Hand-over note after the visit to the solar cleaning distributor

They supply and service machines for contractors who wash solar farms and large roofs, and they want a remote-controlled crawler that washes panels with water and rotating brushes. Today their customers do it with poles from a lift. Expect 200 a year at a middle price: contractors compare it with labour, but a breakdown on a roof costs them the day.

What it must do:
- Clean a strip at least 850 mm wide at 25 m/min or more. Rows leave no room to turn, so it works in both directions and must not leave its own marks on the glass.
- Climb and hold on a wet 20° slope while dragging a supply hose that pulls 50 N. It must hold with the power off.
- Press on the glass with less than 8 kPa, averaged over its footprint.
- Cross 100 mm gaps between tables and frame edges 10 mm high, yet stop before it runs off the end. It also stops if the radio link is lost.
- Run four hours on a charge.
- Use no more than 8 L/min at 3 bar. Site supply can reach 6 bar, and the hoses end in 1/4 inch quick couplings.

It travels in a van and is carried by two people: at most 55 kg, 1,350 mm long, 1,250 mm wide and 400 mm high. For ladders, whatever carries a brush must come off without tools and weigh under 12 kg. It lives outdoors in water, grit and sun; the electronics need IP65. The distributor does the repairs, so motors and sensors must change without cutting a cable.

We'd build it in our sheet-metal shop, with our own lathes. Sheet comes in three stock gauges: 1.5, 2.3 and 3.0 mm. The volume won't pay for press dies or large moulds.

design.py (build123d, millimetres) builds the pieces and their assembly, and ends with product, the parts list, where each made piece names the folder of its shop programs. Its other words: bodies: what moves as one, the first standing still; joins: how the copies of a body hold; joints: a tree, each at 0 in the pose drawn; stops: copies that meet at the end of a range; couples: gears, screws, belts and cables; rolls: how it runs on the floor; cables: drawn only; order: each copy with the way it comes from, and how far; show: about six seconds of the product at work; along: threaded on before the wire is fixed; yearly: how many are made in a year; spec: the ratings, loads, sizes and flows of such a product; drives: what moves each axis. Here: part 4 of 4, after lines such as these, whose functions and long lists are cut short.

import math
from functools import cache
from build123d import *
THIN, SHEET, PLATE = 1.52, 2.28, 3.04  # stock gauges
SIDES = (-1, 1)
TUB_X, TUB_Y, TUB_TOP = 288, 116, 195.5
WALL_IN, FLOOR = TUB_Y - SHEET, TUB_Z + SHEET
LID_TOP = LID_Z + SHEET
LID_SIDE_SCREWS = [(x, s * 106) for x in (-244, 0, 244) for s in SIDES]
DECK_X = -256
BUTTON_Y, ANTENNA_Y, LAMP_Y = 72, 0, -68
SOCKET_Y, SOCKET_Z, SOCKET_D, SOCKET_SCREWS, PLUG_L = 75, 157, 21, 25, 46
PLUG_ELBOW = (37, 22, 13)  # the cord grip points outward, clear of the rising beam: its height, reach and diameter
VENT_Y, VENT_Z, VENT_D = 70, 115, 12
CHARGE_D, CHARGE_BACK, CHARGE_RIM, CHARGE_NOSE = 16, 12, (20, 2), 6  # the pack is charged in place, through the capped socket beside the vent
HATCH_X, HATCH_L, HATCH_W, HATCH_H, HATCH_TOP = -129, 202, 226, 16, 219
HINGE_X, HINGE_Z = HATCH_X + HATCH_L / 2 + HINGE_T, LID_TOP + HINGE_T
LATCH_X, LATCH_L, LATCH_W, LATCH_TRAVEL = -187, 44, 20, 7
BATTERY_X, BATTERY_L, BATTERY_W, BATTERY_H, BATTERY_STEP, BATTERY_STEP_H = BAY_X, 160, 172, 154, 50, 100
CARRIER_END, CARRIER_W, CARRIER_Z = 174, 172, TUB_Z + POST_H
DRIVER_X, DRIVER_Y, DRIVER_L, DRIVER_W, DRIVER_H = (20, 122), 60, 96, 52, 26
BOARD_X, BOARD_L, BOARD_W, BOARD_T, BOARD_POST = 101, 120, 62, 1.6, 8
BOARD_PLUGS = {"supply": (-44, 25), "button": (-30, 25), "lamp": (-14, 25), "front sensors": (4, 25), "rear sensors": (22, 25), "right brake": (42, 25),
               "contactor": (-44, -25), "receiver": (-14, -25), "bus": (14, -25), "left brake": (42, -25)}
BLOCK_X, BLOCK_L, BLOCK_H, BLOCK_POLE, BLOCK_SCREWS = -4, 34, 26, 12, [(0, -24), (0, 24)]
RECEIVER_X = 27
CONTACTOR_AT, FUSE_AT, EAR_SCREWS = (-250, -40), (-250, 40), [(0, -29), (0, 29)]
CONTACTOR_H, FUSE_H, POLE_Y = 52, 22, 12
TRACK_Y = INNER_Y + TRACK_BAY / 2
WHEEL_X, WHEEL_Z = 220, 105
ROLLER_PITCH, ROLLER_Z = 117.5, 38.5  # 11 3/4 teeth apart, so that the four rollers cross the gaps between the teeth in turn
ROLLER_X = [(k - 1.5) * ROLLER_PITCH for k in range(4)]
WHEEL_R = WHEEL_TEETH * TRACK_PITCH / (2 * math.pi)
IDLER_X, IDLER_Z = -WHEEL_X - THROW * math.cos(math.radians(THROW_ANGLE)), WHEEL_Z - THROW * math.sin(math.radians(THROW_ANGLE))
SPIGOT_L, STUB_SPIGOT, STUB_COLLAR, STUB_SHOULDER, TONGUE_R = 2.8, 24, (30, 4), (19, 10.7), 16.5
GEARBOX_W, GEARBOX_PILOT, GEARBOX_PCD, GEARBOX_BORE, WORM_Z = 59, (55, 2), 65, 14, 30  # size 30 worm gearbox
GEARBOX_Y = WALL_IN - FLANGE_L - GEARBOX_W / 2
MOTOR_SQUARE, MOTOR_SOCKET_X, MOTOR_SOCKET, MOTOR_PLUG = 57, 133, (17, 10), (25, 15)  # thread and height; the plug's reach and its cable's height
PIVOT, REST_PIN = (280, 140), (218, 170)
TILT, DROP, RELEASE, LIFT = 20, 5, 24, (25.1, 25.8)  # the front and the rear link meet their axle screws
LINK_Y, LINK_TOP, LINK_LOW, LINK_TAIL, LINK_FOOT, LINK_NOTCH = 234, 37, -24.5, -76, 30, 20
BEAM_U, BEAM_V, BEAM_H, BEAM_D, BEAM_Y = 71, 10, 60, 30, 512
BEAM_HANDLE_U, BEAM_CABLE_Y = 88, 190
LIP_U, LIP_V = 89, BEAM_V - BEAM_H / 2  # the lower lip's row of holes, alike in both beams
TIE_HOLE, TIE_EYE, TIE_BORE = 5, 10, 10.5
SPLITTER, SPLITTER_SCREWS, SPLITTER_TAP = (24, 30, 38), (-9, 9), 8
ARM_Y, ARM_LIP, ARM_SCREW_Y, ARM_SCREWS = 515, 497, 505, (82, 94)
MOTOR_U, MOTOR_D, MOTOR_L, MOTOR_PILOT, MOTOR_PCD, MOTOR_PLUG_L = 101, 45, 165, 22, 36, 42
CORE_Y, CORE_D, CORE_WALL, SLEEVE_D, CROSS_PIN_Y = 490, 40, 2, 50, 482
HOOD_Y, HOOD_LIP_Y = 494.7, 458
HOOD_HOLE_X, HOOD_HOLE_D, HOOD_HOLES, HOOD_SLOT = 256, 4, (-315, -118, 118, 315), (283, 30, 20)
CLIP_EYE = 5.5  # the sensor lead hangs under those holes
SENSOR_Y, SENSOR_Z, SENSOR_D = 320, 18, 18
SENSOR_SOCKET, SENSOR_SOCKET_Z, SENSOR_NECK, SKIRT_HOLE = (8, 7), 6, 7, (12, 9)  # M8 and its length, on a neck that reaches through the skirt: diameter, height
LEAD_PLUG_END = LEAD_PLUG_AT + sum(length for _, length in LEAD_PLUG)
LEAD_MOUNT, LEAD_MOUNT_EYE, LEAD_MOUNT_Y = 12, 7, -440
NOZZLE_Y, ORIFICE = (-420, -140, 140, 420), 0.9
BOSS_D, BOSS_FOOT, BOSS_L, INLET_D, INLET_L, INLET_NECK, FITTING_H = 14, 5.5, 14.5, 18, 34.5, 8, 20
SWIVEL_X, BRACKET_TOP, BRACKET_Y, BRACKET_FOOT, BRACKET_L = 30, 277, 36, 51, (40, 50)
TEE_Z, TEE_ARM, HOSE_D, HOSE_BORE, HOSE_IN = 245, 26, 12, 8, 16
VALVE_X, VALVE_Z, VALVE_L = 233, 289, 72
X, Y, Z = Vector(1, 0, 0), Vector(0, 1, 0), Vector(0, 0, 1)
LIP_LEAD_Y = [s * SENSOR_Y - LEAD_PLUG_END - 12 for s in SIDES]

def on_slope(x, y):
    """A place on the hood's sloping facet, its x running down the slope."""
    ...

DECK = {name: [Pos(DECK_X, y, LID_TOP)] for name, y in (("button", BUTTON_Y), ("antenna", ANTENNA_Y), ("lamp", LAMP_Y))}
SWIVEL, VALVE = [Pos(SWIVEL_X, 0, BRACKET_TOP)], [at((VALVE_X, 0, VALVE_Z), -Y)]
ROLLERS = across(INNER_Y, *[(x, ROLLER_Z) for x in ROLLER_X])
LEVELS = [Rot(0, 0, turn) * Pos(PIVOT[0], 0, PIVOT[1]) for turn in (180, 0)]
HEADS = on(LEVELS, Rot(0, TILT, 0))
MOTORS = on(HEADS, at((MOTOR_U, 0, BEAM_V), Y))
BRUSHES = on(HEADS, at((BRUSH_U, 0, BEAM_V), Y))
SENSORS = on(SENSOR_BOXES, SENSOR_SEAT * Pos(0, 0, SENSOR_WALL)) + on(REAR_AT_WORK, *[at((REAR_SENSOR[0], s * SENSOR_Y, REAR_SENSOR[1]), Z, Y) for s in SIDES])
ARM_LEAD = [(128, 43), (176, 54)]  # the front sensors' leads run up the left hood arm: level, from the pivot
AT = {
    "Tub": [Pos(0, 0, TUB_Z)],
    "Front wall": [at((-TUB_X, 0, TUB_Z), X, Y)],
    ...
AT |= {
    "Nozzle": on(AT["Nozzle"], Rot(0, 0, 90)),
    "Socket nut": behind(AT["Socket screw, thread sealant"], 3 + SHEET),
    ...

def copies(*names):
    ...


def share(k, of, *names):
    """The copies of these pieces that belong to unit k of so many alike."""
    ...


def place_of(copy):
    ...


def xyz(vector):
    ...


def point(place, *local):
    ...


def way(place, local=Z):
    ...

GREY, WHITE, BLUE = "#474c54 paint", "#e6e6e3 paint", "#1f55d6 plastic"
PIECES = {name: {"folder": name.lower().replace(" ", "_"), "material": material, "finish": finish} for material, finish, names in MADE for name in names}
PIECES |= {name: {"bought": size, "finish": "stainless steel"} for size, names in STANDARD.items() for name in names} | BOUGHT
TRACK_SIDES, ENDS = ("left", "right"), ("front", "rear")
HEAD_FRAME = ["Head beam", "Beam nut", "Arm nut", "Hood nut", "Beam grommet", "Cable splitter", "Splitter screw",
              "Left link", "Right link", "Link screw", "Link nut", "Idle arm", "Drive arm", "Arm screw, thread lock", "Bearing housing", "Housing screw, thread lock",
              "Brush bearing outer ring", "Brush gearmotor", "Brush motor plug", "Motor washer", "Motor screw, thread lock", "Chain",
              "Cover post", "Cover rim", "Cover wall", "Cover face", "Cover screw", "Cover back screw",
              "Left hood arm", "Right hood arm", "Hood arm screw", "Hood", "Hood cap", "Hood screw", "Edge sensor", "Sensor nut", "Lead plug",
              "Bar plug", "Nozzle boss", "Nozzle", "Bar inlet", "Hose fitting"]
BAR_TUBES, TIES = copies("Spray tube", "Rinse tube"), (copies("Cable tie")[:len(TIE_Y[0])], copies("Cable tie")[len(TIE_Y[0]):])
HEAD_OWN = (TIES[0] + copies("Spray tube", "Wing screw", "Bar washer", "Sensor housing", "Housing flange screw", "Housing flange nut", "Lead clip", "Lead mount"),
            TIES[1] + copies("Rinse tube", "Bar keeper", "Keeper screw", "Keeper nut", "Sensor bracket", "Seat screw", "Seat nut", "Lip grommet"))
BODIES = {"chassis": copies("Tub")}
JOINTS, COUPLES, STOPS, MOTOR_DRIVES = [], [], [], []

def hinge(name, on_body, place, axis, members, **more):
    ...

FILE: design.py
for k, side in enumerate(TRACK_SIDES):
    hinge(f"{side} drive", "chassis", Pos(WHEEL_X, SIDES[k] * TRACK_Y, WHEEL_Z), -Y, share(
        k, 2, "Drive wheel", "Gearmotor output", "Drive shaft", "V-ring", "Drive key", "Wheel set screw, thread lock", "Flange bearing inner ring", "Wheel bearing outer ring"))
    hinge(f"{side} idler", "chassis", Pos(IDLER_X, SIDES[k] * TRACK_Y, IDLER_Z), -Y, share(k, 2, "Idler wheel", "Idler bearing outer ring"))
    COUPLES.append({"follows": f"{side} idler", "drive": f"{side} drive", "between": share(k, 2, "Idler wheel", "Drive wheel"), "belt": f"Track belt-{k + 1}"})
    for j, x in enumerate(ROLLER_X):
        n = k * len(ROLLER_X) + j
        hinge(f"{side} roller {j + 1}", "chassis", Pos(x, SIDES[k] * TRACK_Y, ROLLER_Z), -Y, share(n, len(ROLLERS), "Road roller", "Roller bearing outer ring"))
        COUPLES.append({"follows": f"{side} roller {j + 1}", "drive": f"{side} drive", "between": [f"Road roller-{n + 1}", f"Drive wheel-{k + 1}"], "belt": f"Track belt-{k + 1}"})
    MOTOR_DRIVES.append({"joint": f"{side} drive", "by": share(k, 2, "Track gearmotor", "Gearmotor output"), "rated": 9, "peak": 18, "speed": 900, "brake": True})

for k, end in enumerate(ENDS):
    head, motor, brush = f"{end} head", f"{end} brush motor", f"{end} brush"
    hinge(head, "chassis", LEVELS[k], way(LEVELS[k], -Y), share(k, 2, *HEAD_FRAME) + share(k + 2, 4, "Handle", "Handle screw, sealing, thread lock") + HEAD_OWN[k],
          range=[-DROP, LIFT[k]], holds_by="load")
    hinge(motor, head, MOTORS[k], way(MOTORS[k], -Z), share(k, 2, "Brush motor shaft") + share(2 * k, 4, "Sprocket", "Sprocket set screw, thread lock"))
    hinge(brush, head, BRUSHES[k], way(BRUSHES[k], -Z), share(k, 2, "Brush tube", "Brush sleeve", "Idle stub", "Drive stub", "Cross pin", "Brush key", "Circlip", "Brush bearing inner ring")
          + share(2 * k + 1, 4, "Sprocket", "Sprocket set screw, thread lock"))
    COUPLES.append({"follows": brush, "drive": motor, "between": share(k, 2, "Sprocket")[::-1], "belt": f"Chain-{k + 1}"})
    MOTOR_DRIVES.append({"joint": motor, "by": share(k, 2, "Brush gearmotor", "Brush motor shaft"), "rated": 3.6, "peak": 7, "speed": 2100})
    link = f"{('Right', 'Left')[k]} link-{k + 1}"  # the one on the robot's left
    STOPS += [{"joint": head, "at": -DROP, "between": [link, f"Head pin-{2 * k + 2}"]}, {"joint": head, "at": LIFT[k], "between": [link, f"Axle screw, thread lock-{k + 1}"]}]

hinge("swivel", "chassis", SWIVEL[0], Z, copies("Swivel spindle"))
hinge("valve", "chassis", VALVE[0], Y, copies("Valve knob"), range=[0, 90], holds_by=copies("Valve knob", "Valve body"))
hinge("hatch", "chassis", Pos(HINGE_X, 0, HINGE_Z), Y, copies("Hatch", "Hatch pad", "Moving leaf", "Latch body") + share(1, 2, "Hinge screw, thread sealant", "Hinge nut"),
      range=[0, 90], after={"latch": LATCH_TRAVEL}, holds_by=["Moving leaf-1", "Fixed leaf-1"])  # only to change the pack: the water is shut off and the front hose drawn out of the tee
STOPS.append({"joint": "hatch", "at": 90, "between": ["Moving leaf-1", "Fixed leaf-1"]})
BODIES |= {"latch": copies("Latch slider"), "button": copies("Button cap")}
JOINTS += [{"name": "latch", "type": "slide", "on": "hatch", "moves": "latch", "at": [LATCH_X, 0, HATCH_TOP], "axis": [1, 0, 0], "range": [0, LATCH_TRAVEL],
            "holds_by": copies("Latch slider", "Latch body")},
           {"name": "button", "type": "slide", "on": "chassis", "moves": "button", "at": point(DECK["button"][0]), "axis": [0, 0, -1], "range": [0, 2.5],
            "holds_by": copies("Button cap", "Button body")}]


def joined(how, name, to):
    """Each copy of name with the copy of to that it belongs to."""
    return [[copy, host, how] for k, host in enumerate(copies(to)) for copy in share(k, len(AT[to]), name)]


JOINS = [pair for how, name, to in (
    ("weld", "Front wall", "Tub"), ("weld", "Rear wall", "Tub"), ("weld", "Battery tray", "Tub"), ("weld", "Coaming half", "Lid"), ("weld", "Hood cap", "Hood"),
    ("weld", "Cover face", "Cover rim"), ("weld", "Cover wall", "Cover rim"),
    ("press", "Floor post", "Tub"), ("press", "Stay stud", "Tub"), ("press", "Spacer stud", "Tub"), ("press", "Board post", "Electronics plate"), ("press", "Driver nut", "Electronics plate"),
    ("press", "Bracket nut", "Lid"), ("press", "Beam nut", "Head beam"), ("press", "Arm nut", "Head beam"), ("press", "Cover post", "Drive arm"),  # these are clinched: the sheet flows into a groove in each
    ("press", "Shaft seal", "Gearbox flange"), ("press", "Flange bearing outer ring", "Gearbox flange"), ("press", "Wheel bearing outer ring", "Drive wheel"),
    ("press", "Idler bearing outer ring", "Idler wheel"), ("press", "Roller bearing outer ring", "Road roller"), ("press", "Brush bearing outer ring", "Bearing housing"),
    ("press", "Cross pin", "Brush tube"), ("press", "V-ring", "Drive shaft"),
    ("press", "Valve hose", "Tee"), ("press", "Valve hose", "Valve body"),  # the collet of a push-in port grips it
    ("glue", "Lid gasket", "Tub"), ("glue", "Hatch pad", "Hatch"), ("glue", "Receiver", "Electronics plate"),  # self-adhesive
    ("glue", "Handle backer", "Tub"), ("glue", "Idle stub", "Brush tube"), ("glue", "Drive stub", "Brush tube"),  # sealing adhesive; retaining compound
    ("snap", "Latch body", "Hatch"), ("snap", "Beam grommet", "Head beam"), ("snap", "Circlip", "Idle stub"),
    ("rests", "Battery", "Battery tray"),
) for pair in joined(how, name, to)]
JOINS += [[nut, host, "crimp"] for nut, host in zip(copies("Rivet nut"), ["Tub-1"] * len(LID_SIDE_SCREWS) + ["Front wall-1"] * 2 + ["Rear wall-1"] * 2)]
HOOD_ARMS = [f"{hand} hood arm-{k}" for k in (1, 2) for hand in ("Left", "Right")]
for name, hosts in (("Socket nut", ["Front wall-1", "Front wall-1", "Rear wall-1"]), ("Hinge nut", ["Lid-1", "Hatch-1"]), ("Hood nut", HOOD_ARMS),
                    ("Housing flange nut", ["Hood-1"]), ("Seat nut", ["Head beam-2"])):
    JOINS += [[nut, host, "press"] for k, host in enumerate(hosts) for nut in share(k, len(hosts), name)]  # clinched
JOINS += [["Coaming half-1", "Coaming half-2", "weld"]]  # both butts, full height, dressed flush on top
JOINS += [[piece, tube, "weld"] for k, tube in enumerate(BAR_TUBES) for piece in share(k, 2, "Bar plug", "Nozzle boss", "Bar inlet") + copies("Bar keeper") * k]
JOINS += [[piece, host, "snap"] for host, pieces in (("Hood-1", copies("Lead clip")), ("Head beam-1", TIES[0]), ("Head beam-2", TIES[1] + copies("Lip grommet"))) for piece in pieces]
JOINS += [[clip, pin, "snap"] for clip, pin in zip(copies("R-clip"), copies("Head pin")[::2])]
JOINS += [[mount, host, "glue"] for mount, host in zip(copies("Lead mount"), ("Left hood arm-1", "Hood-1"))]
JOINS += [[ring, plate, "glue"] for ring, plate in zip(copies("Wear ring"), copies("Track plate")[::2])]  # sealing adhesive
JOINS += [[washer, plug, "glue"] for washer, plug in zip(copies("Bar washer"), copies("Bar plug"))]


# Order of assembly

def put(items, direction=None, travel=None, *further):
    """A step; further: the moves that follow the first, on the way out."""
    step = {"put": items}
    if further:
        return [step | {"path": [xyz(Vector(direction) * travel), *map(xyz, further)]}]
    return [step | {"from": xyz(direction), "travel": travel} if travel else step]


def fit(items, travel, *further, local=Z):
    """Copies that come in along their own axis: one step for each direction."""
    steps = {}
    for copy in items:
        steps.setdefault(tuple(way(place_of(copy), local)), []).append(copy)
    return [step for direction, together in steps.items() for step in put(together, direction, travel, *further)]


def group(name, *steps):
    return [{"group": name, "steps": [step for some in steps for step in some]}]


def bearing(seat, n, travel):
    rings = [f"{seat} bearing {ring} ring-{n}" for ring in ("outer", "inner")]
    return put(rings, way(place_of(rings[0])), travel)


OUT = Z * 200  # out of the open tub


def body_steps():
    steps = put(copies("Tub")) + put(copies("Floor post"), -Z, 20) + fit(copies("Stay stud", "Spacer stud"), 40, OUT, local=-Z)
    for end, out, nuts in (("Front", -X, copies("Socket nut")[:8]), ("Rear", X, copies("Socket nut")[8:])):
        steps += group(f"{end.lower()} wall", put(copies(f"{end} wall")), fit(nuts, 20)) + put([f"@{end.lower()} wall"], out, 40)
    steps += put(copies("Battery tray"), Z, 160) + fit(copies("Rivet nut"), 20)
    steps += fit(copies("Battery guide"), 30, OUT, local=Y) + fit(copies("Guide screw, sealing"), 20)
    steps += fit(copies("Handle backer"), 30, OUT, local=-Z) + fit(share(0, 2, "Handle"), 20) + fit(share(0, 2, "Handle screw, sealing, thread lock"), 30, OUT)
    steps += fit(copies("Socket", "Sensor socket"), 20) + fit(copies("Socket screw, thread sealant"), 20)
    steps += fit(copies("Vent", "Charge socket"), 20) + fit(copies("Vent nut", "Charge socket nut"), 30, OUT) + fit(copies("Charge cap"), 20)
    return steps + fit(copies("Tie mount"), 30, OUT) + fit(copies("Wall screw, sealing"), 20)


def electric_steps():
    """The plate is wired on the bench. It goes down through the battery's bay and slides back under the motors, and comes out the same way."""
    steps = group("electronics", put(copies("Electronics plate")), put(copies("Board post", "Driver nut"), -Z, 15), fit(copies("Controller board"), 30), fit(copies("Board screw"), 30),
                  fit(copies("Motor driver", "Distribution block", "Receiver"), 40), fit(copies("Driver screw, thread lock"), 40))
    steps += put(["@electronics"], Z, 6, -X * 145, OUT) + fit(copies("Contactor", "Fuse holder"), 160)
    return steps + fit(copies("Plate screw"), 160) + fit(copies("Motor plug"), 60)


def track_steps(k):
    """The tub lies on its other side, so that the axles stand upright in the inner plate until the outer one closes over them."""
    side, out, mine = TRACK_SIDES[k], SIDES[k] * Y, lambda *names: share(k, 2, *names)
    steps = put([f"Track plate-{2 * k + 1}"], out, 80) + fit(mine("Spacer", "Stay", "Wear ring"), 80)
    steps += group(f"{side} flange", put(mine("Gearbox flange")), bearing("Flange", k + 1, 30), put(mine("Shaft seal"), out, 30), fit(mine("Flange O-ring"), 20))
    steps += put([f"@{side} flange"], -out, 30, OUT) + put(mine("Drive shaft"), out, 200)
    steps += fit(mine("Drive key")[:1], 10, OUT) + put(mine("Track gearmotor", "Gearmotor output"), -out, GEARBOX_Y - 2, OUT) + fit(mine("Gearbox screw, sealing, thread lock"), 150)
    steps += fit(mine("V-ring"), 120) + fit(mine("Drive key")[1:], 80)  # over grease, which fills the room between it and the lip seal
    steps += group(f"{side} drive wheel", put(mine("Drive wheel")), bearing("Wheel", k + 1, 20))
    steps += put([f"@{side} drive wheel"], out, 120) + fit(mine("Wheel set screw, thread lock"), 80) + put(mine("Stub axle"), out, 40)
    steps += group(f"{side} idler", put(mine("Idler wheel")), bearing("Idler", 2 * k + 1, 20), put(mine("Idler axle"), out, 120), bearing("Idler", 2 * k + 2, 40),
                   fit(mine("Idler sleeve"), 30))
    steps += put([f"@{side} idler"], out, 120)
    steps += [{"put": mine("Track belt", "Track tread"), "in_place": "wound"}]  # endless: it hangs slack over the two wheels alone, with 39 mm to spare for its guide
    for n in range(k * len(ROLLER_X), (k + 1) * len(ROLLER_X)):
        steps += group(f"roller {n + 1}", put([f"Road roller-{n + 1}"]), bearing("Roller", 2 * n + 1, 20), put([f"Roller axle-{n + 1}"], out, 120),
                       bearing("Roller", 2 * n + 2, 30), fit(share(n, len(ROLLERS), "Roller sleeve"), 20))
        over_guide = Vector(-math.copysign(1.5, ROLLER_X[n % len(ROLLER_X)]), 0, 3)  # each roller slides in above the guide, is pushed down onto it, and home into the plate
        steps += put([f"@roller {n + 1}"], out, SPIGOT_L + 0.1, over_guide, out * 120) + fit([f"Inner roller bolt-{n + 1}"], 30, -Z * 60)
    steps += put([f"Track plate-{2 * k + 2}"], out, 30) + fit(mine("Outer roller bolt"), 30)
    steps += group(f"{side} side plate", put(mine("Side plate")), fit(mine("Head pin"), 20), fit(mine("Pin washer"), 20), fit(mine("Pin screw, thread lock"), 20))
    steps += put([f"@{side} side plate"], out, 30) + fit(mine("Outer spacer screw, thread lock", "Stay screw, thread lock", "Tension washer"), 40)
    return steps + fit(mine("Axle washer"), 40) + fit(mine("Axle screw, thread lock"), 40)


def lid_steps():
    steps = group("lid", put(copies("Lid")), put(["Coaming half-1"], Z, 20), put(["Coaming half-2"], Z, 20), fit(copies("Bracket nut") + share(0, 2, "Hinge nut"), 40),
                  put(copies("Button body", "Button cap"), Z, 40), fit(copies("Antenna", "Lamp"), 40), fit(copies("Button nut", "Antenna nut", "Lamp nut"), 40))
    steps += group("swivel", put(copies("Swivel bracket")), put(copies("Tee"), -Z, 90), fit(copies("Inlet strainer"), 30), put(copies("Swivel body", "Swivel spindle"), Z, 20))
    steps += group("hatch", put(copies("Hatch")), fit(share(1, 2, "Hinge nut"), 20, -Z * 30), put(copies("Hatch pad"), -Z, 30), put(copies("Latch body", "Latch slider"), Z, 8, X * 14, Z * 40),
                   put(copies("Fixed leaf", "Moving leaf"), X, 20), fit(share(1, 2, "Hinge screw, thread sealant"), 20))
    steps += fit(copies("Lid gasket"), 20) + put(["@lid"], Z, 50) + fit(copies("Lid screw, sealing"), 50) + fit(copies("Battery"), 180)
    steps += put(["@hatch"], X, LATCH_TRAVEL, Z * 50) + fit(share(0, 2, "Hinge screw, thread sealant"), 40) + put(["@swivel"], Z, 40) + fit(copies("Bracket screw, thread sealant"), 160)
    return steps + put(copies("Valve hose"), X, 40) + put(copies("Valve body", "Valve knob"), X, 80)


def head_steps(k):
    end, mine, head = ENDS[k], lambda *names: share(k, 2, *names), HEADS[k]
    ahead, drive_end = Vector(way(LEVELS[k], X)), Vector(way(head, Y))
    ends = (-drive_end, drive_end)
    steps = group(f"{end} roller", put(mine("Brush tube")), fit(mine("Idle stub"), 40), fit(mine("Brush sleeve"), 2 * CORE_Y + 40), fit(mine("Drive stub"), 40), fit(mine("Cross pin"), 120))
    for j, arm in enumerate(("Idle arm", "Drive arm")):
        n = 2 * k + j
        motor = put(mine("Brush gearmotor", "Brush motor shaft"), -drive_end, 60) + fit(mine("Motor washer"), 50) + fit(mine("Motor screw, thread lock"), 50) if j else []
        posts = fit(mine("Cover post"), 14, -drive_end * 30, local=-Z) if j else []
        steps += group(f"housing {n + 1}", put([f"Bearing housing-{n + 1}"]), bearing("Brush", n + 1, 20))
        steps += group(f"{end} {arm.lower()}", put(mine(arm)), posts, put([f"@housing {n + 1}"], -ends[j], 40), fit(share(n, 4, "Housing screw, thread lock"), 20), motor)
        steps += group(f"hood arm {n + 1}", put([HOOD_ARMS[n]]), fit(share(n, 4, "Hood nut"), 50))
    mounts = put(copies("Bar keeper"), way(head, -Z), 40) if k else fit(copies("Bar washer"), 10)
    steps += group(f"{end} spray bar", put([BAR_TUBES[k]]), fit(mine("Bar plug", "Nozzle boss", "Bar inlet"), 30), mounts, fit(mine("Nozzle"), 20))
    for j, carrier in enumerate(copies(("Sensor housing", "Sensor bracket")[k])):
        n = 2 * k + j
        steps += group(f"sensor {n + 1}", put([carrier]), fit([f"Edge sensor-{n + 1}"], 10.5, Vector(way(SENSORS[n], -X)) * 50), fit([f"Sensor nut-{n + 1}"], 20))
    sensors = [step for n in (2 * k, 2 * k + 1) for step in put([f"@sensor {n + 1}"], (ahead, way(head, -Z))[k], 40)]
    if k == 0:
        in_beam, wiring = [], fit(copies("Lead mount")[:1], 40, Z * 100)
        on_hood = (fit(copies("Housing flange nut"), 10, -Z * 60) + fit(copies("Lead clip"), 80, local=-Z) + fit(copies("Lead mount")[1:], 80) + put(["@front spray bar"], -Z, 100)
                   + fit(copies("Wing screw"), 20) + sensors + fit(copies("Housing flange screw"), 50))
    else:
        in_beam, wiring = fit(copies("Seat nut"), 10, Vector(way(head, X)) * 40), fit(copies("Lip grommet"), 20) + sensors + fit(copies("Seat screw"), 60)
        on_hood = []
    rear_bar = put(["@rear spray bar"], way(head, -Z), 100) + fit(copies("Keeper screw"), 80) if k else []
    rear_bar += [step for j, out in enumerate(ends) if k for step in fit(share(j, 2, "Keeper nut"), 12, out * 40)]
    steps += group(f"{end} hood", put(mine("Hood")), *[put([cap], out, 20) for cap, out in zip(mine("Hood cap"), ends)], on_hood)
    steps += group(f"{end} cover", put(mine("Cover rim")), put(mine("Cover wall"), drive_end, 60), put(mine("Cover face"), drive_end, 80))
    lead_plugs = fit(mine("Lead plug"), 8, Vector(way(head, -Z)) * 60) if k else fit(mine("Lead plug"), 8, -Z * 16, (ahead - Z) * 12, ahead * 100)
    steps += group(  # the loom comes finished, with its splitter: its plugs go through the beam's holes before the grommets do
        f"{end} head", put(mine("Head beam")), fit(mine("Beam nut"), 40), fit(mine("Arm nut"), 10, Vector(way(head, X)) * 40), in_beam,
        fit([f"Handle-{k + 3}"], 20), fit(share(k + 2, 4, "Handle screw, sealing, thread lock"), 80),
        put(mine("Left link", "Right link"), way(head, -X), 20), fit(mine("Link screw"), 170), fit(mine("Link nut"), 40),
        *[put([f"@hood arm {n + 1}"], way(head, Z), 80) for n in (2 * k, 2 * k + 1)], fit(mine("Hood arm screw"), 20),
        put(mine("Cable splitter"), way(head, X), 40), fit(mine("Splitter screw"), 20), fit(mine("Beam grommet"), 20), fit(TIES[k], 10, Vector(way(head, X)) * 40), wiring,
        put([f"@{end} idle arm"], -drive_end, 40), put([f"@{end} roller"], drive_end, 30, Vector(way(head, X)) * 200), put([f"@{end} drive arm"], drive_end, 160),
        fit(mine("Arm screw, thread lock"), 15), fit(mine("Circlip"), 30), fit(mine("Brush key"), 40), fit(mine("Sprocket"), 40), fit(mine("Sprocket set screw, thread lock"), 60),
        fit(mine("Brush motor plug"), 12, Vector(way(head, X)) * 13, Vector(way(head, Z)) * 120),
        [{"put": mine("Chain"), "in_place": "wound"}],  # laid round the sprockets and closed by its connecting link
        put([f"@{end} cover"], drive_end, 80), fit(mine("Cover screw"), 10, drive_end * 80), fit(mine("Cover back screw"), 20),
        put([f"@{end} hood"], Z, 100), fit(mine("Hood screw"), 80), lead_plugs, rear_bar, fit(mine("Hose fitting"), 100))
    unhook = Vector(way(LEVELS[k] * Rot(0, TILT + LINK_NOTCH - RELEASE, 0)))
    return steps + [put([f"@{end} head"], unhook, 33, ahead * 200 + Z * 30)[0] | {"turn": {"at": point(LEVELS[k]), "axis": way(LEVELS[k], -Y), "angle": RELEASE}}]


def lock_steps():
    """Once the heads are hooked on, a bush and an R-clip on each pivot pin lock them, and their cables are plugged in."""
    steps = fit(copies("Pivot bush"), 30)
    for clip in copies("R-clip"):
        steps += fit([clip], 20, Vector(way(place_of(clip))) * 30, local=-X)
    return steps + fit(copies("Plug", "Sensor plug"), 11, Z * 200)


ORDER = body_steps() + track_steps(0) + track_steps(1) + electric_steps() + lid_steps() + head_steps(0) + head_steps(1) + lock_steps()


# Cables

def cable(d, finish, *corners):
    """A run through corners, each bent to a little over three diameters. A corner is (x, y, z) on the chassis, or (body, place)."""
    bodies, points = zip(*[(c[0], Vector(c[1])) if isinstance(c[0], str) else ("chassis", Vector(c)) for c in corners])
    ways = [(b - a).normalized() for a, b in zip(points, points[1:])]
    through = [[bodies[0], xyz(points[0]), xyz(ways[0])]]
    for last, body, corner, before, after in zip(bodies, bodies[1:], points[1:], ways, ways[1:]):
        reach = 3.15 * d * math.tan(math.radians(before.get_angle(after)) / 2)
        through += [[last, xyz(corner - before * reach), xyz(before)], [body, xyz(corner + after * reach), xyz(after)]]
    return {"d": d, "finish": finish, "through": through + [[bodies[-1], xyz(points[-1]), xyz(ways[-1])]]}


def hose(start, start_way, arch, k):
    """From the chassis over the points (x, z) of its arch into the fitting of head k."""
    fitting = AT["Hose fitting"][k]
    points = [Vector(start), *[Vector(x, 0, z) for x, z in arch], Vector(point(fitting, 0, 0, FITTING_H))]
    ways = [start_way, *[(b - a).normalized() for a, b in zip(points, points[2:])], way(fitting, -Z)]
    bodies = ["chassis"] * (len(points) - len(arch) // 2 - 1) + [f"{ENDS[k]} head"] * (len(arch) // 2 + 1)
    return {"d": HOSE_D, "finish": BLUE, "through": [[body, xyz(p), xyz(w)] for body, p, w in zip(bodies, points, ways)]}


def header(name, rise):
    """Straight up from a socket of the controller."""
    x, y = BOARD_PLUGS[name]
    return [(BOARD_X + x, y, CARRIER_Z + BOARD_POST + BOARD_T), (BOARD_X + x, y, rise)]


def on_head(k, *points):
    return [(f"{ENDS[k]} head", point(HEADS[k], *p)) for p in points]


def in_hood(k, *points):
    return [(f"{ENDS[k]} head", point(LEVELS[k], *p)) for p in points]


RED, SHEATH = "red rubber", "black rubber"
UNIT_TOP, TERMINAL_Z, DRIVER_SIDE = CARRIER_Z + SHEET + DRIVER_H, 90, DRIVER_Y - DRIVER_W / 2
PACK_X, PACK_Z = BATTERY_X - BATTERY_L / 2 + BATTERY_STEP / 2 - 13, FLOOR + THIN + BATTERY_STEP_H + 9
POWER_X, FUSE_TOP, CONTACTOR_TOP = FUSE_AT[0], CARRIER_Z + FUSE_H, CARRIER_Z + CONTACTOR_H
SOCKET_BACK, CHARGE_X, MOTOR_Z = TUB_X - 10, CHARGE_BACK - TUB_X, WHEEL_Z + WORM_Z
MOTOR_CABLE_Z = MOTOR_Z + MOTOR_SQUARE / 2 + MOTOR_PLUG[1]
BAY_FRONT, BAY_END, DECK_LOW = -229, -26, LID_TOP - 30  # the runs keep outside the battery's way
BLOCK_IN, BLOCK_OUT = BLOCK_X - BLOCK_POLE, BLOCK_X + BLOCK_POLE
LEAD_Y, LEAD_GAP = SHEET + LEAD_MOUNT_EYE - HOOD_Y, 1.6  # the two front sensor leads run side by side
TIE_V = LIP_V + SHEET + TIE_EYE
BOW = (28, 155, 22)  # the crown of a head's slack cable: u, y, v
SPLITTER_BACK, MOTOR_TAIL = LIP_U - SPLITTER[0] / 2, (MOTOR_U, ARM_Y - MOTOR_L - MOTOR_PLUG_L, BEAM_V)

POWER_CABLES = [
    cable(5, RED, (PACK_X, 46, PACK_Z), (POWER_X + 12, 46, PACK_Z), (POWER_X + 12, 46, 135), (POWER_X, 52, 112), (POWER_X, 52, FUSE_TOP)),
    cable(5, RED, (POWER_X, 28, FUSE_TOP), (POWER_X, 28, 137), (POWER_X, -28, 137), (POWER_X, -28, CONTACTOR_TOP)),
    cable(5, RED, (POWER_X, -52, CONTACTOR_TOP), (POWER_X, -52, 137), (BAY_FRONT - 6, -100, 131), (BAY_END, -100, 131), (BLOCK_IN, -8, 131), (BLOCK_IN, -8, UNIT_TOP)),
    cable(5, SHEATH, (PACK_X, 58, PACK_Z), (BAY_FRONT, 58, PACK_Z), (BAY_FRONT, 100, 131), (BAY_END, 100, 131), (BLOCK_IN, 8, 131), (BLOCK_IN, 8, UNIT_TOP)),
    cable(3.5, RED, (CHARGE_X, VENT_Y - 3, VENT_Z), (POWER_X - 9, VENT_Y - 3, VENT_Z), (POWER_X - 9, 60, 95), (POWER_X - 9, 60, FUSE_TOP - 8)),
    cable(3.5, SHEATH, (CHARGE_X, VENT_Y + 3, VENT_Z), (POWER_X - 8, VENT_Y + 3, VENT_Z), (POWER_X, 106, VENT_Z), (BAY_END + 4, 106, VENT_Z), (BLOCK_IN, 16, VENT_Z), (BLOCK_IN, 16, UNIT_TOP)),
    *[cable(6, SHEATH, (BLOCK_X, s * 19, 85), (BLOCK_X, s * DRIVER_SIDE, 85)) for s in SIDES],
    *[cable(6, SHEATH, (BLOCK_OUT, s * 14, UNIT_TOP), (BLOCK_OUT, s * 14, 130), (96, s * 14, 130), (96, s * 14, TERMINAL_Z), (96, s * DRIVER_SIDE, TERMINAL_Z)) for s in SIDES],
    *[cable(7, SHEATH, *[(MOTOR_SOCKET_X, s * y, z) for y, z in ((DRIVER_SIDE, TERMINAL_Z), (8, TERMINAL_Z), (8, MOTOR_CABLE_Z), (GEARBOX_Y - MOTOR_PLUG[0], MOTOR_CABLE_Z))])
      for s in SIDES],
    cable(7, SHEATH, (20, -DRIVER_SIDE - DRIVER_W, 84), (20, -109, 84), (-215, -109, 84), (-240, -104, SOCKET_Z - 22), (-254, -SOCKET_Y, SOCKET_Z), (-SOCKET_BACK, -SOCKET_Y, SOCKET_Z)),
    cable(7, SHEATH, (20, DRIVER_SIDE + DRIVER_W, 84), (20, 109, 84), (20, 109, 120), (20, 96, 178), (160, 96, 178), (215, 79, 165), (256, 79, 165), (270, 79, SOCKET_Z), (SOCKET_BACK, 79, SOCKET_Z)),
]
SIGNAL_CABLES = [
    cable(3, RED, (POWER_X + 4.5, 28, FUSE_TOP - 4), (BAY_FRONT, 28, FUSE_TOP - 4), (BAY_FRONT, 100, 104), (BAY_END, 100, 104), (BAY_END, 25, 104), *header("supply", 104)[::-1]),
    cable(3, SHEATH, (BLOCK_OUT, 0, UNIT_TOP), (BLOCK_OUT, 0, 107), *[(x + 3, y, z) for x, y, z in header("supply", 107)[::-1]]),
    cable(3, SHEATH, *header("contactor", 104), (BAY_END, -25, 104), (BAY_END, -98, 104), (POWER_X, -98, 104), (POWER_X, CONTACTOR_AT[1] - 24, 104)),
    cable(3, SHEATH, *header("button", 184), (BAY_END, 97, 184), (BAY_FRONT, 97, 184), (-238, 76, 150), (DECK_X, BUTTON_Y, 150), (DECK_X, BUTTON_Y, DECK_LOW)),
    cable(3, SHEATH, *header("lamp", 189), (BAY_END, -97, 184), (BAY_FRONT, -97, 184), (-236, -62, 163), (DECK_X, LAMP_Y, 163), (DECK_X, LAMP_Y, DECK_LOW + 2)),
    cable(3, SHEATH, (DECK_X, ANTENNA_Y, LID_TOP - 12), (DECK_X, ANTENNA_Y, 172), (BAY_FRONT, -20, 172), (BAY_FRONT, -98, 120), (BAY_END - 4, -98, 120), (BAY_END - 4, 0, 120),
          (RECEIVER_X, 6, 120), (RECEIVER_X, 6, CARRIER_Z + SHEET + 14)),
    cable(3, SHEATH, (RECEIVER_X, -6, CARRIER_Z + SHEET + 14), (RECEIVER_X, -6, 100), *header("receiver", 100)[::-1]),
    cable(5, SHEATH, *header("front sensors", 189), (BAY_END + 8, 102, 189), (BAY_FRONT, 102, 189), (-250, 92, SOCKET_Z), (-266, SOCKET_Y + 4, SOCKET_Z), (-SOCKET_BACK, SOCKET_Y + 4, SOCKET_Z)),
    cable(5, SHEATH, *header("rear sensors", 168), (165, 25, 168), (215, 71, 165), (256, 71, 165), (270, 71, SOCKET_Z), (SOCKET_BACK, 71, SOCKET_Z)),
    *[cable(3, SHEATH, *header(f"{side} brake", 158), (132, s * 17, 158), (52, s * 17, 158), (52, s * 17, MOTOR_Z), (52, s * (GEARBOX_Y - 26), MOTOR_Z)) for side, s in zip(TRACK_SIDES, SIDES)],
    cable(3, SHEATH, *header("bus", 104.3), (BOARD_X + BOARD_PLUGS["bus"][0], -44.5, 104.3), (BOARD_X + BOARD_PLUGS["bus"][0], -44.5, UNIT_TOP)),
    cable(3, SHEATH, (154, -DRIVER_SIDE, TERMINAL_Z), (154, DRIVER_SIDE, TERMINAL_Z)),
    cable(3, SHEATH, (DRIVER_X[1] - DRIVER_L / 2 + 10, 42, 85), (DRIVER_X[0] + DRIVER_L / 2 - 10, 42, 85)),
    cable(3, SHEATH, (40, DRIVER_SIDE, TERMINAL_Z), (40, -DRIVER_SIDE, TERMINAL_Z)),
]


def from_plug(d, k, s, *onward):
    """One round cable leaves each plug along the pivot's axis. 124 mm of it lie free in a bow, whose radius stays over 29 mm from stop to stop of the head."""
    height, reach, _ = PLUG_ELBOW
    grip = (TUB_X + height - PIVOT[0], s * (SOCKET_Y + reach), SOCKET_Z - PIVOT[1])
    bow = [["chassis", point(LEVELS[k], *grip), way(LEVELS[k], s * Y)],
           [f"{ENDS[k]} head", point(HEADS[k], BOW[0], s * BOW[1], BOW[2]), way(HEADS[k], Vector(0, s * 10, -3).normalized())]]
    run = cable(d, SHEATH, *on_head(k, (BEAM_U - 2, s * BEAM_CABLE_Y, BEAM_V), *onward))
    return run | {"through": bow + run["through"]}


def into_sensor(n):
    """The last corner of a sensor's lead, and the end of its plug."""
    return [(f"{ENDS[n // 2]} head", point(SENSORS[n], -LEAD_PLUG_END - back, 0, SENSOR_SOCKET_Z)) for back in (12, 0)]


def front_cables():
    """The motor's cable, and the sensors' cable to its splitter. From there two leads run in ties round the brush's end and under the hood."""
    runs = [from_plug(7, 0, 1, (MOTOR_U, BEAM_CABLE_Y, BEAM_V), MOTOR_TAIL), from_plug(5, 0, -1, (SPLITTER_BACK, -BEAM_CABLE_Y, BEAM_V))]
    for n, s in enumerate(SIDES):
        gap = -s * LEAD_GAP
        beam = on_head(0, (LIP_U + gap, -BEAM_CABLE_Y - SPLITTER[1] / 2, TIE_V), (LIP_U + gap, -462, TIE_V), (108 + gap, LEAD_Y, BEAM_V))
        arm = in_hood(0, *[(along + gap * 0.6, LEAD_Y, height - gap) for along, height in ARM_LEAD])
        hood = in_hood(0, *[point(on_slope(HOOD_HOLE_X, along), aside, 0, -THIN - LEAD_MOUNT_EYE - gap)
                            for along, aside in ((LEAD_Y, 0), (LEAD_MOUNT_Y + 15, 0), (LEAD_MOUNT_Y + 40, LEAD_GAP + gap))])
        clips = in_hood(0, *[point(on_slope(HOOD_HOLE_X, along), LEAD_GAP + gap, 0, -CLIP_EYE) for along in (LEAD_MOUNT_Y + 65, s * (SENSOR_Y + 22))])
        runs.append(cable(3, SHEATH, *beam, *arm, *hood, *clips, *into_sensor(n)))
    return runs


def rear_cables():
    """One hybrid cable to the splitter; from there the motor's cable, and a lead through the lower lip to each sensor."""
    side = BEAM_CABLE_Y + SPLITTER[1] / 2
    runs = [from_plug(8, 1, 1, (SPLITTER_BACK, BEAM_CABLE_Y, BEAM_V)),
            cable(7, SHEATH, *on_head(1, (LIP_U + 4, side, BEAM_V), (LIP_U + 4, side + 25, BEAM_V), (MOTOR_U, MOTOR_TAIL[1] - 25, BEAM_V), MOTOR_TAIL))]
    for n, s, y in zip((2, 3), SIDES, LIP_LEAD_Y):
        beam = on_head(1, (LIP_U, BEAM_CABLE_Y + s * SPLITTER[1] / 2, TIE_V), (LIP_U, y, TIE_V), (LIP_U, y, LIP_V - 5))
        runs.append(cable(3, SHEATH, *beam, *into_sensor(n)))
    return runs


HOSES = [hose((SWIVEL_X - TEE_ARM, 0, TEE_Z), -X, [(-61, 237), (-155, 249), (-247, 283), (-336, 312), (-396, 320), (-456, 316), (-502, 296), (-536, 262)], 0),
         hose((VALVE_X + VALVE_L / 2, 0, VALVE_Z), X, [(316, 266), (334, 215)], 1)]

# Rails: 25.9 V, 30 Ah pack -> 50 A fuse -> contactor (80 A) -> distribution block, in 6 mm2 -> a fuse for each of the four drivers (15 A, 30 A peak), in 2.5 mm2.
#        25.9 V, 1.5 A from the holder's 3 A tap -> controller, switched by the deck button; 5 V, 1 A on the controller for its logic and the receiver.
#        Charging: 29.4 V, 10 A from the capped socket -> the holder's 15 A tap -> the pack's protection board, in 2.5 mm2; three hours, with the hatch shut.
# Track motors (200 W, 10 A, 20 A peak; 20 A fuses) and their Hall encoders: the rear drivers, by 7 mm cables with plugs. Brakes (24 V, 0.3 A): the controller's brake outputs.
# Brush motors (150 W, 8 A, 15 A peak; 15 A fuses) and their Hall encoders: the front drivers, by 7 mm cables (3 x 1.5 mm2 and 5 signal cores) through the hybrid plugs, to an M17 plug on each motor.
# Edge sensors: the controller's four inputs; the front pair by their own plug, the rear pair by four more cores of the rear head's 8 mm cable; an M8 plug on each sensor.
# Lamp, contactor coil: the controller's switched outputs. Drivers: its RS-485 bus, from one to the next.
# Stop: the deck button, the remote's stop or a lost radio link drops the contactor, which cuts all drivers, and lets the brakes close.
# A pair or bundle of cores is drawn as one cable, and the ties that bind the runs in the tub to its mounts are left out
CABLES = POWER_CABLES + SIGNAL_CABLES + front_cables() + rear_cables() + HOSES

WATER_BAR, WATER_IN = 6, point(SWIVEL[0], 0, 0, 65)
FLOWS = [{"of": "water", "bar": WATER_BAR, "in": WATER_IN, "out": point(AT["Tee"][0], HOSE_IN + 2 - TEE_ARM, 0, 0), "bore": 6},
         {"of": "water", "bar": WATER_BAR, "in": WATER_IN, "out": point(VALVE[0], VALVE_L / 2 - HOSE_IN - 2, 0, 0), "open": {"valve": 0}, "shut": {"valve": 90}, "bore": 6},
         *[{"of": "water", "bar": WATER_BAR, "in": point(fitting, 0, 0, 0), "out": point(AT["Nozzle"][k * len(NOZZLE_Y)], 0, 0, 0), "bore": 0.8}
           for k, fitting in enumerate(AT["Hose fitting"])]]


def washing(seconds, travel, brush_turn, others):
    wheels = {f"{side} drive": round(math.degrees(travel / WHEEL_R)) for side in TRACK_SIDES}
    return {"move": {"roll": travel, **wheels, **{f"{end} brush motor": brush_turn for end in ENDS}, **others}, "seconds": seconds, "steady": True}

product = {
    "name": "Solar panel cleaning crawler robot",
    "yearly": 200,
    "pieces": PIECES,
    "bodies": BODIES,
    "joins": JOINS,
    "joints": JOINTS,
    "stops": STOPS,
    "couples": COUPLES,
    "drives": MOTOR_DRIVES,
    "rolls": {"along": [-1, 0, 0], "wheels": []},
    "cables": CABLES,
    "order": ORDER,
    "show": [{"move": {"button": 2.5}, "seconds": 0.3}, {"light": True, "seconds": 0.3},
             washing(1.5, 200, 1080, {"swivel": 90}), washing(1, 300, 1800, {"front head": 16}), washing(1, 400, 2520, {"front head": 0, "rear head": 16}),
             washing(2, 0, 3960, {"rear head": 0, "swivel": -90})],
    "spec": {
        "size": [1210, 1120, 344],
        "grams": 48000,
        "volts": 24, "watts": 190, "run_hours": 4, "ip": 65, "use": "outdoor, wet",
        "loads": [{"on": "Swivel spindle-1", "newtons": 50, "way": [1, 0, 0], "at": point(SWIVEL[0], 0, 0, 60)},
                  *[{"on": f"Handle-{n}", "newtons": 250, "way": [0, 0, 1]} for n in (1, 2, 3, 4)],
                  *[{"in": tube, "bar": WATER_BAR} for tube in BAR_TUBES]],
        "flows": FLOWS,
    },
}
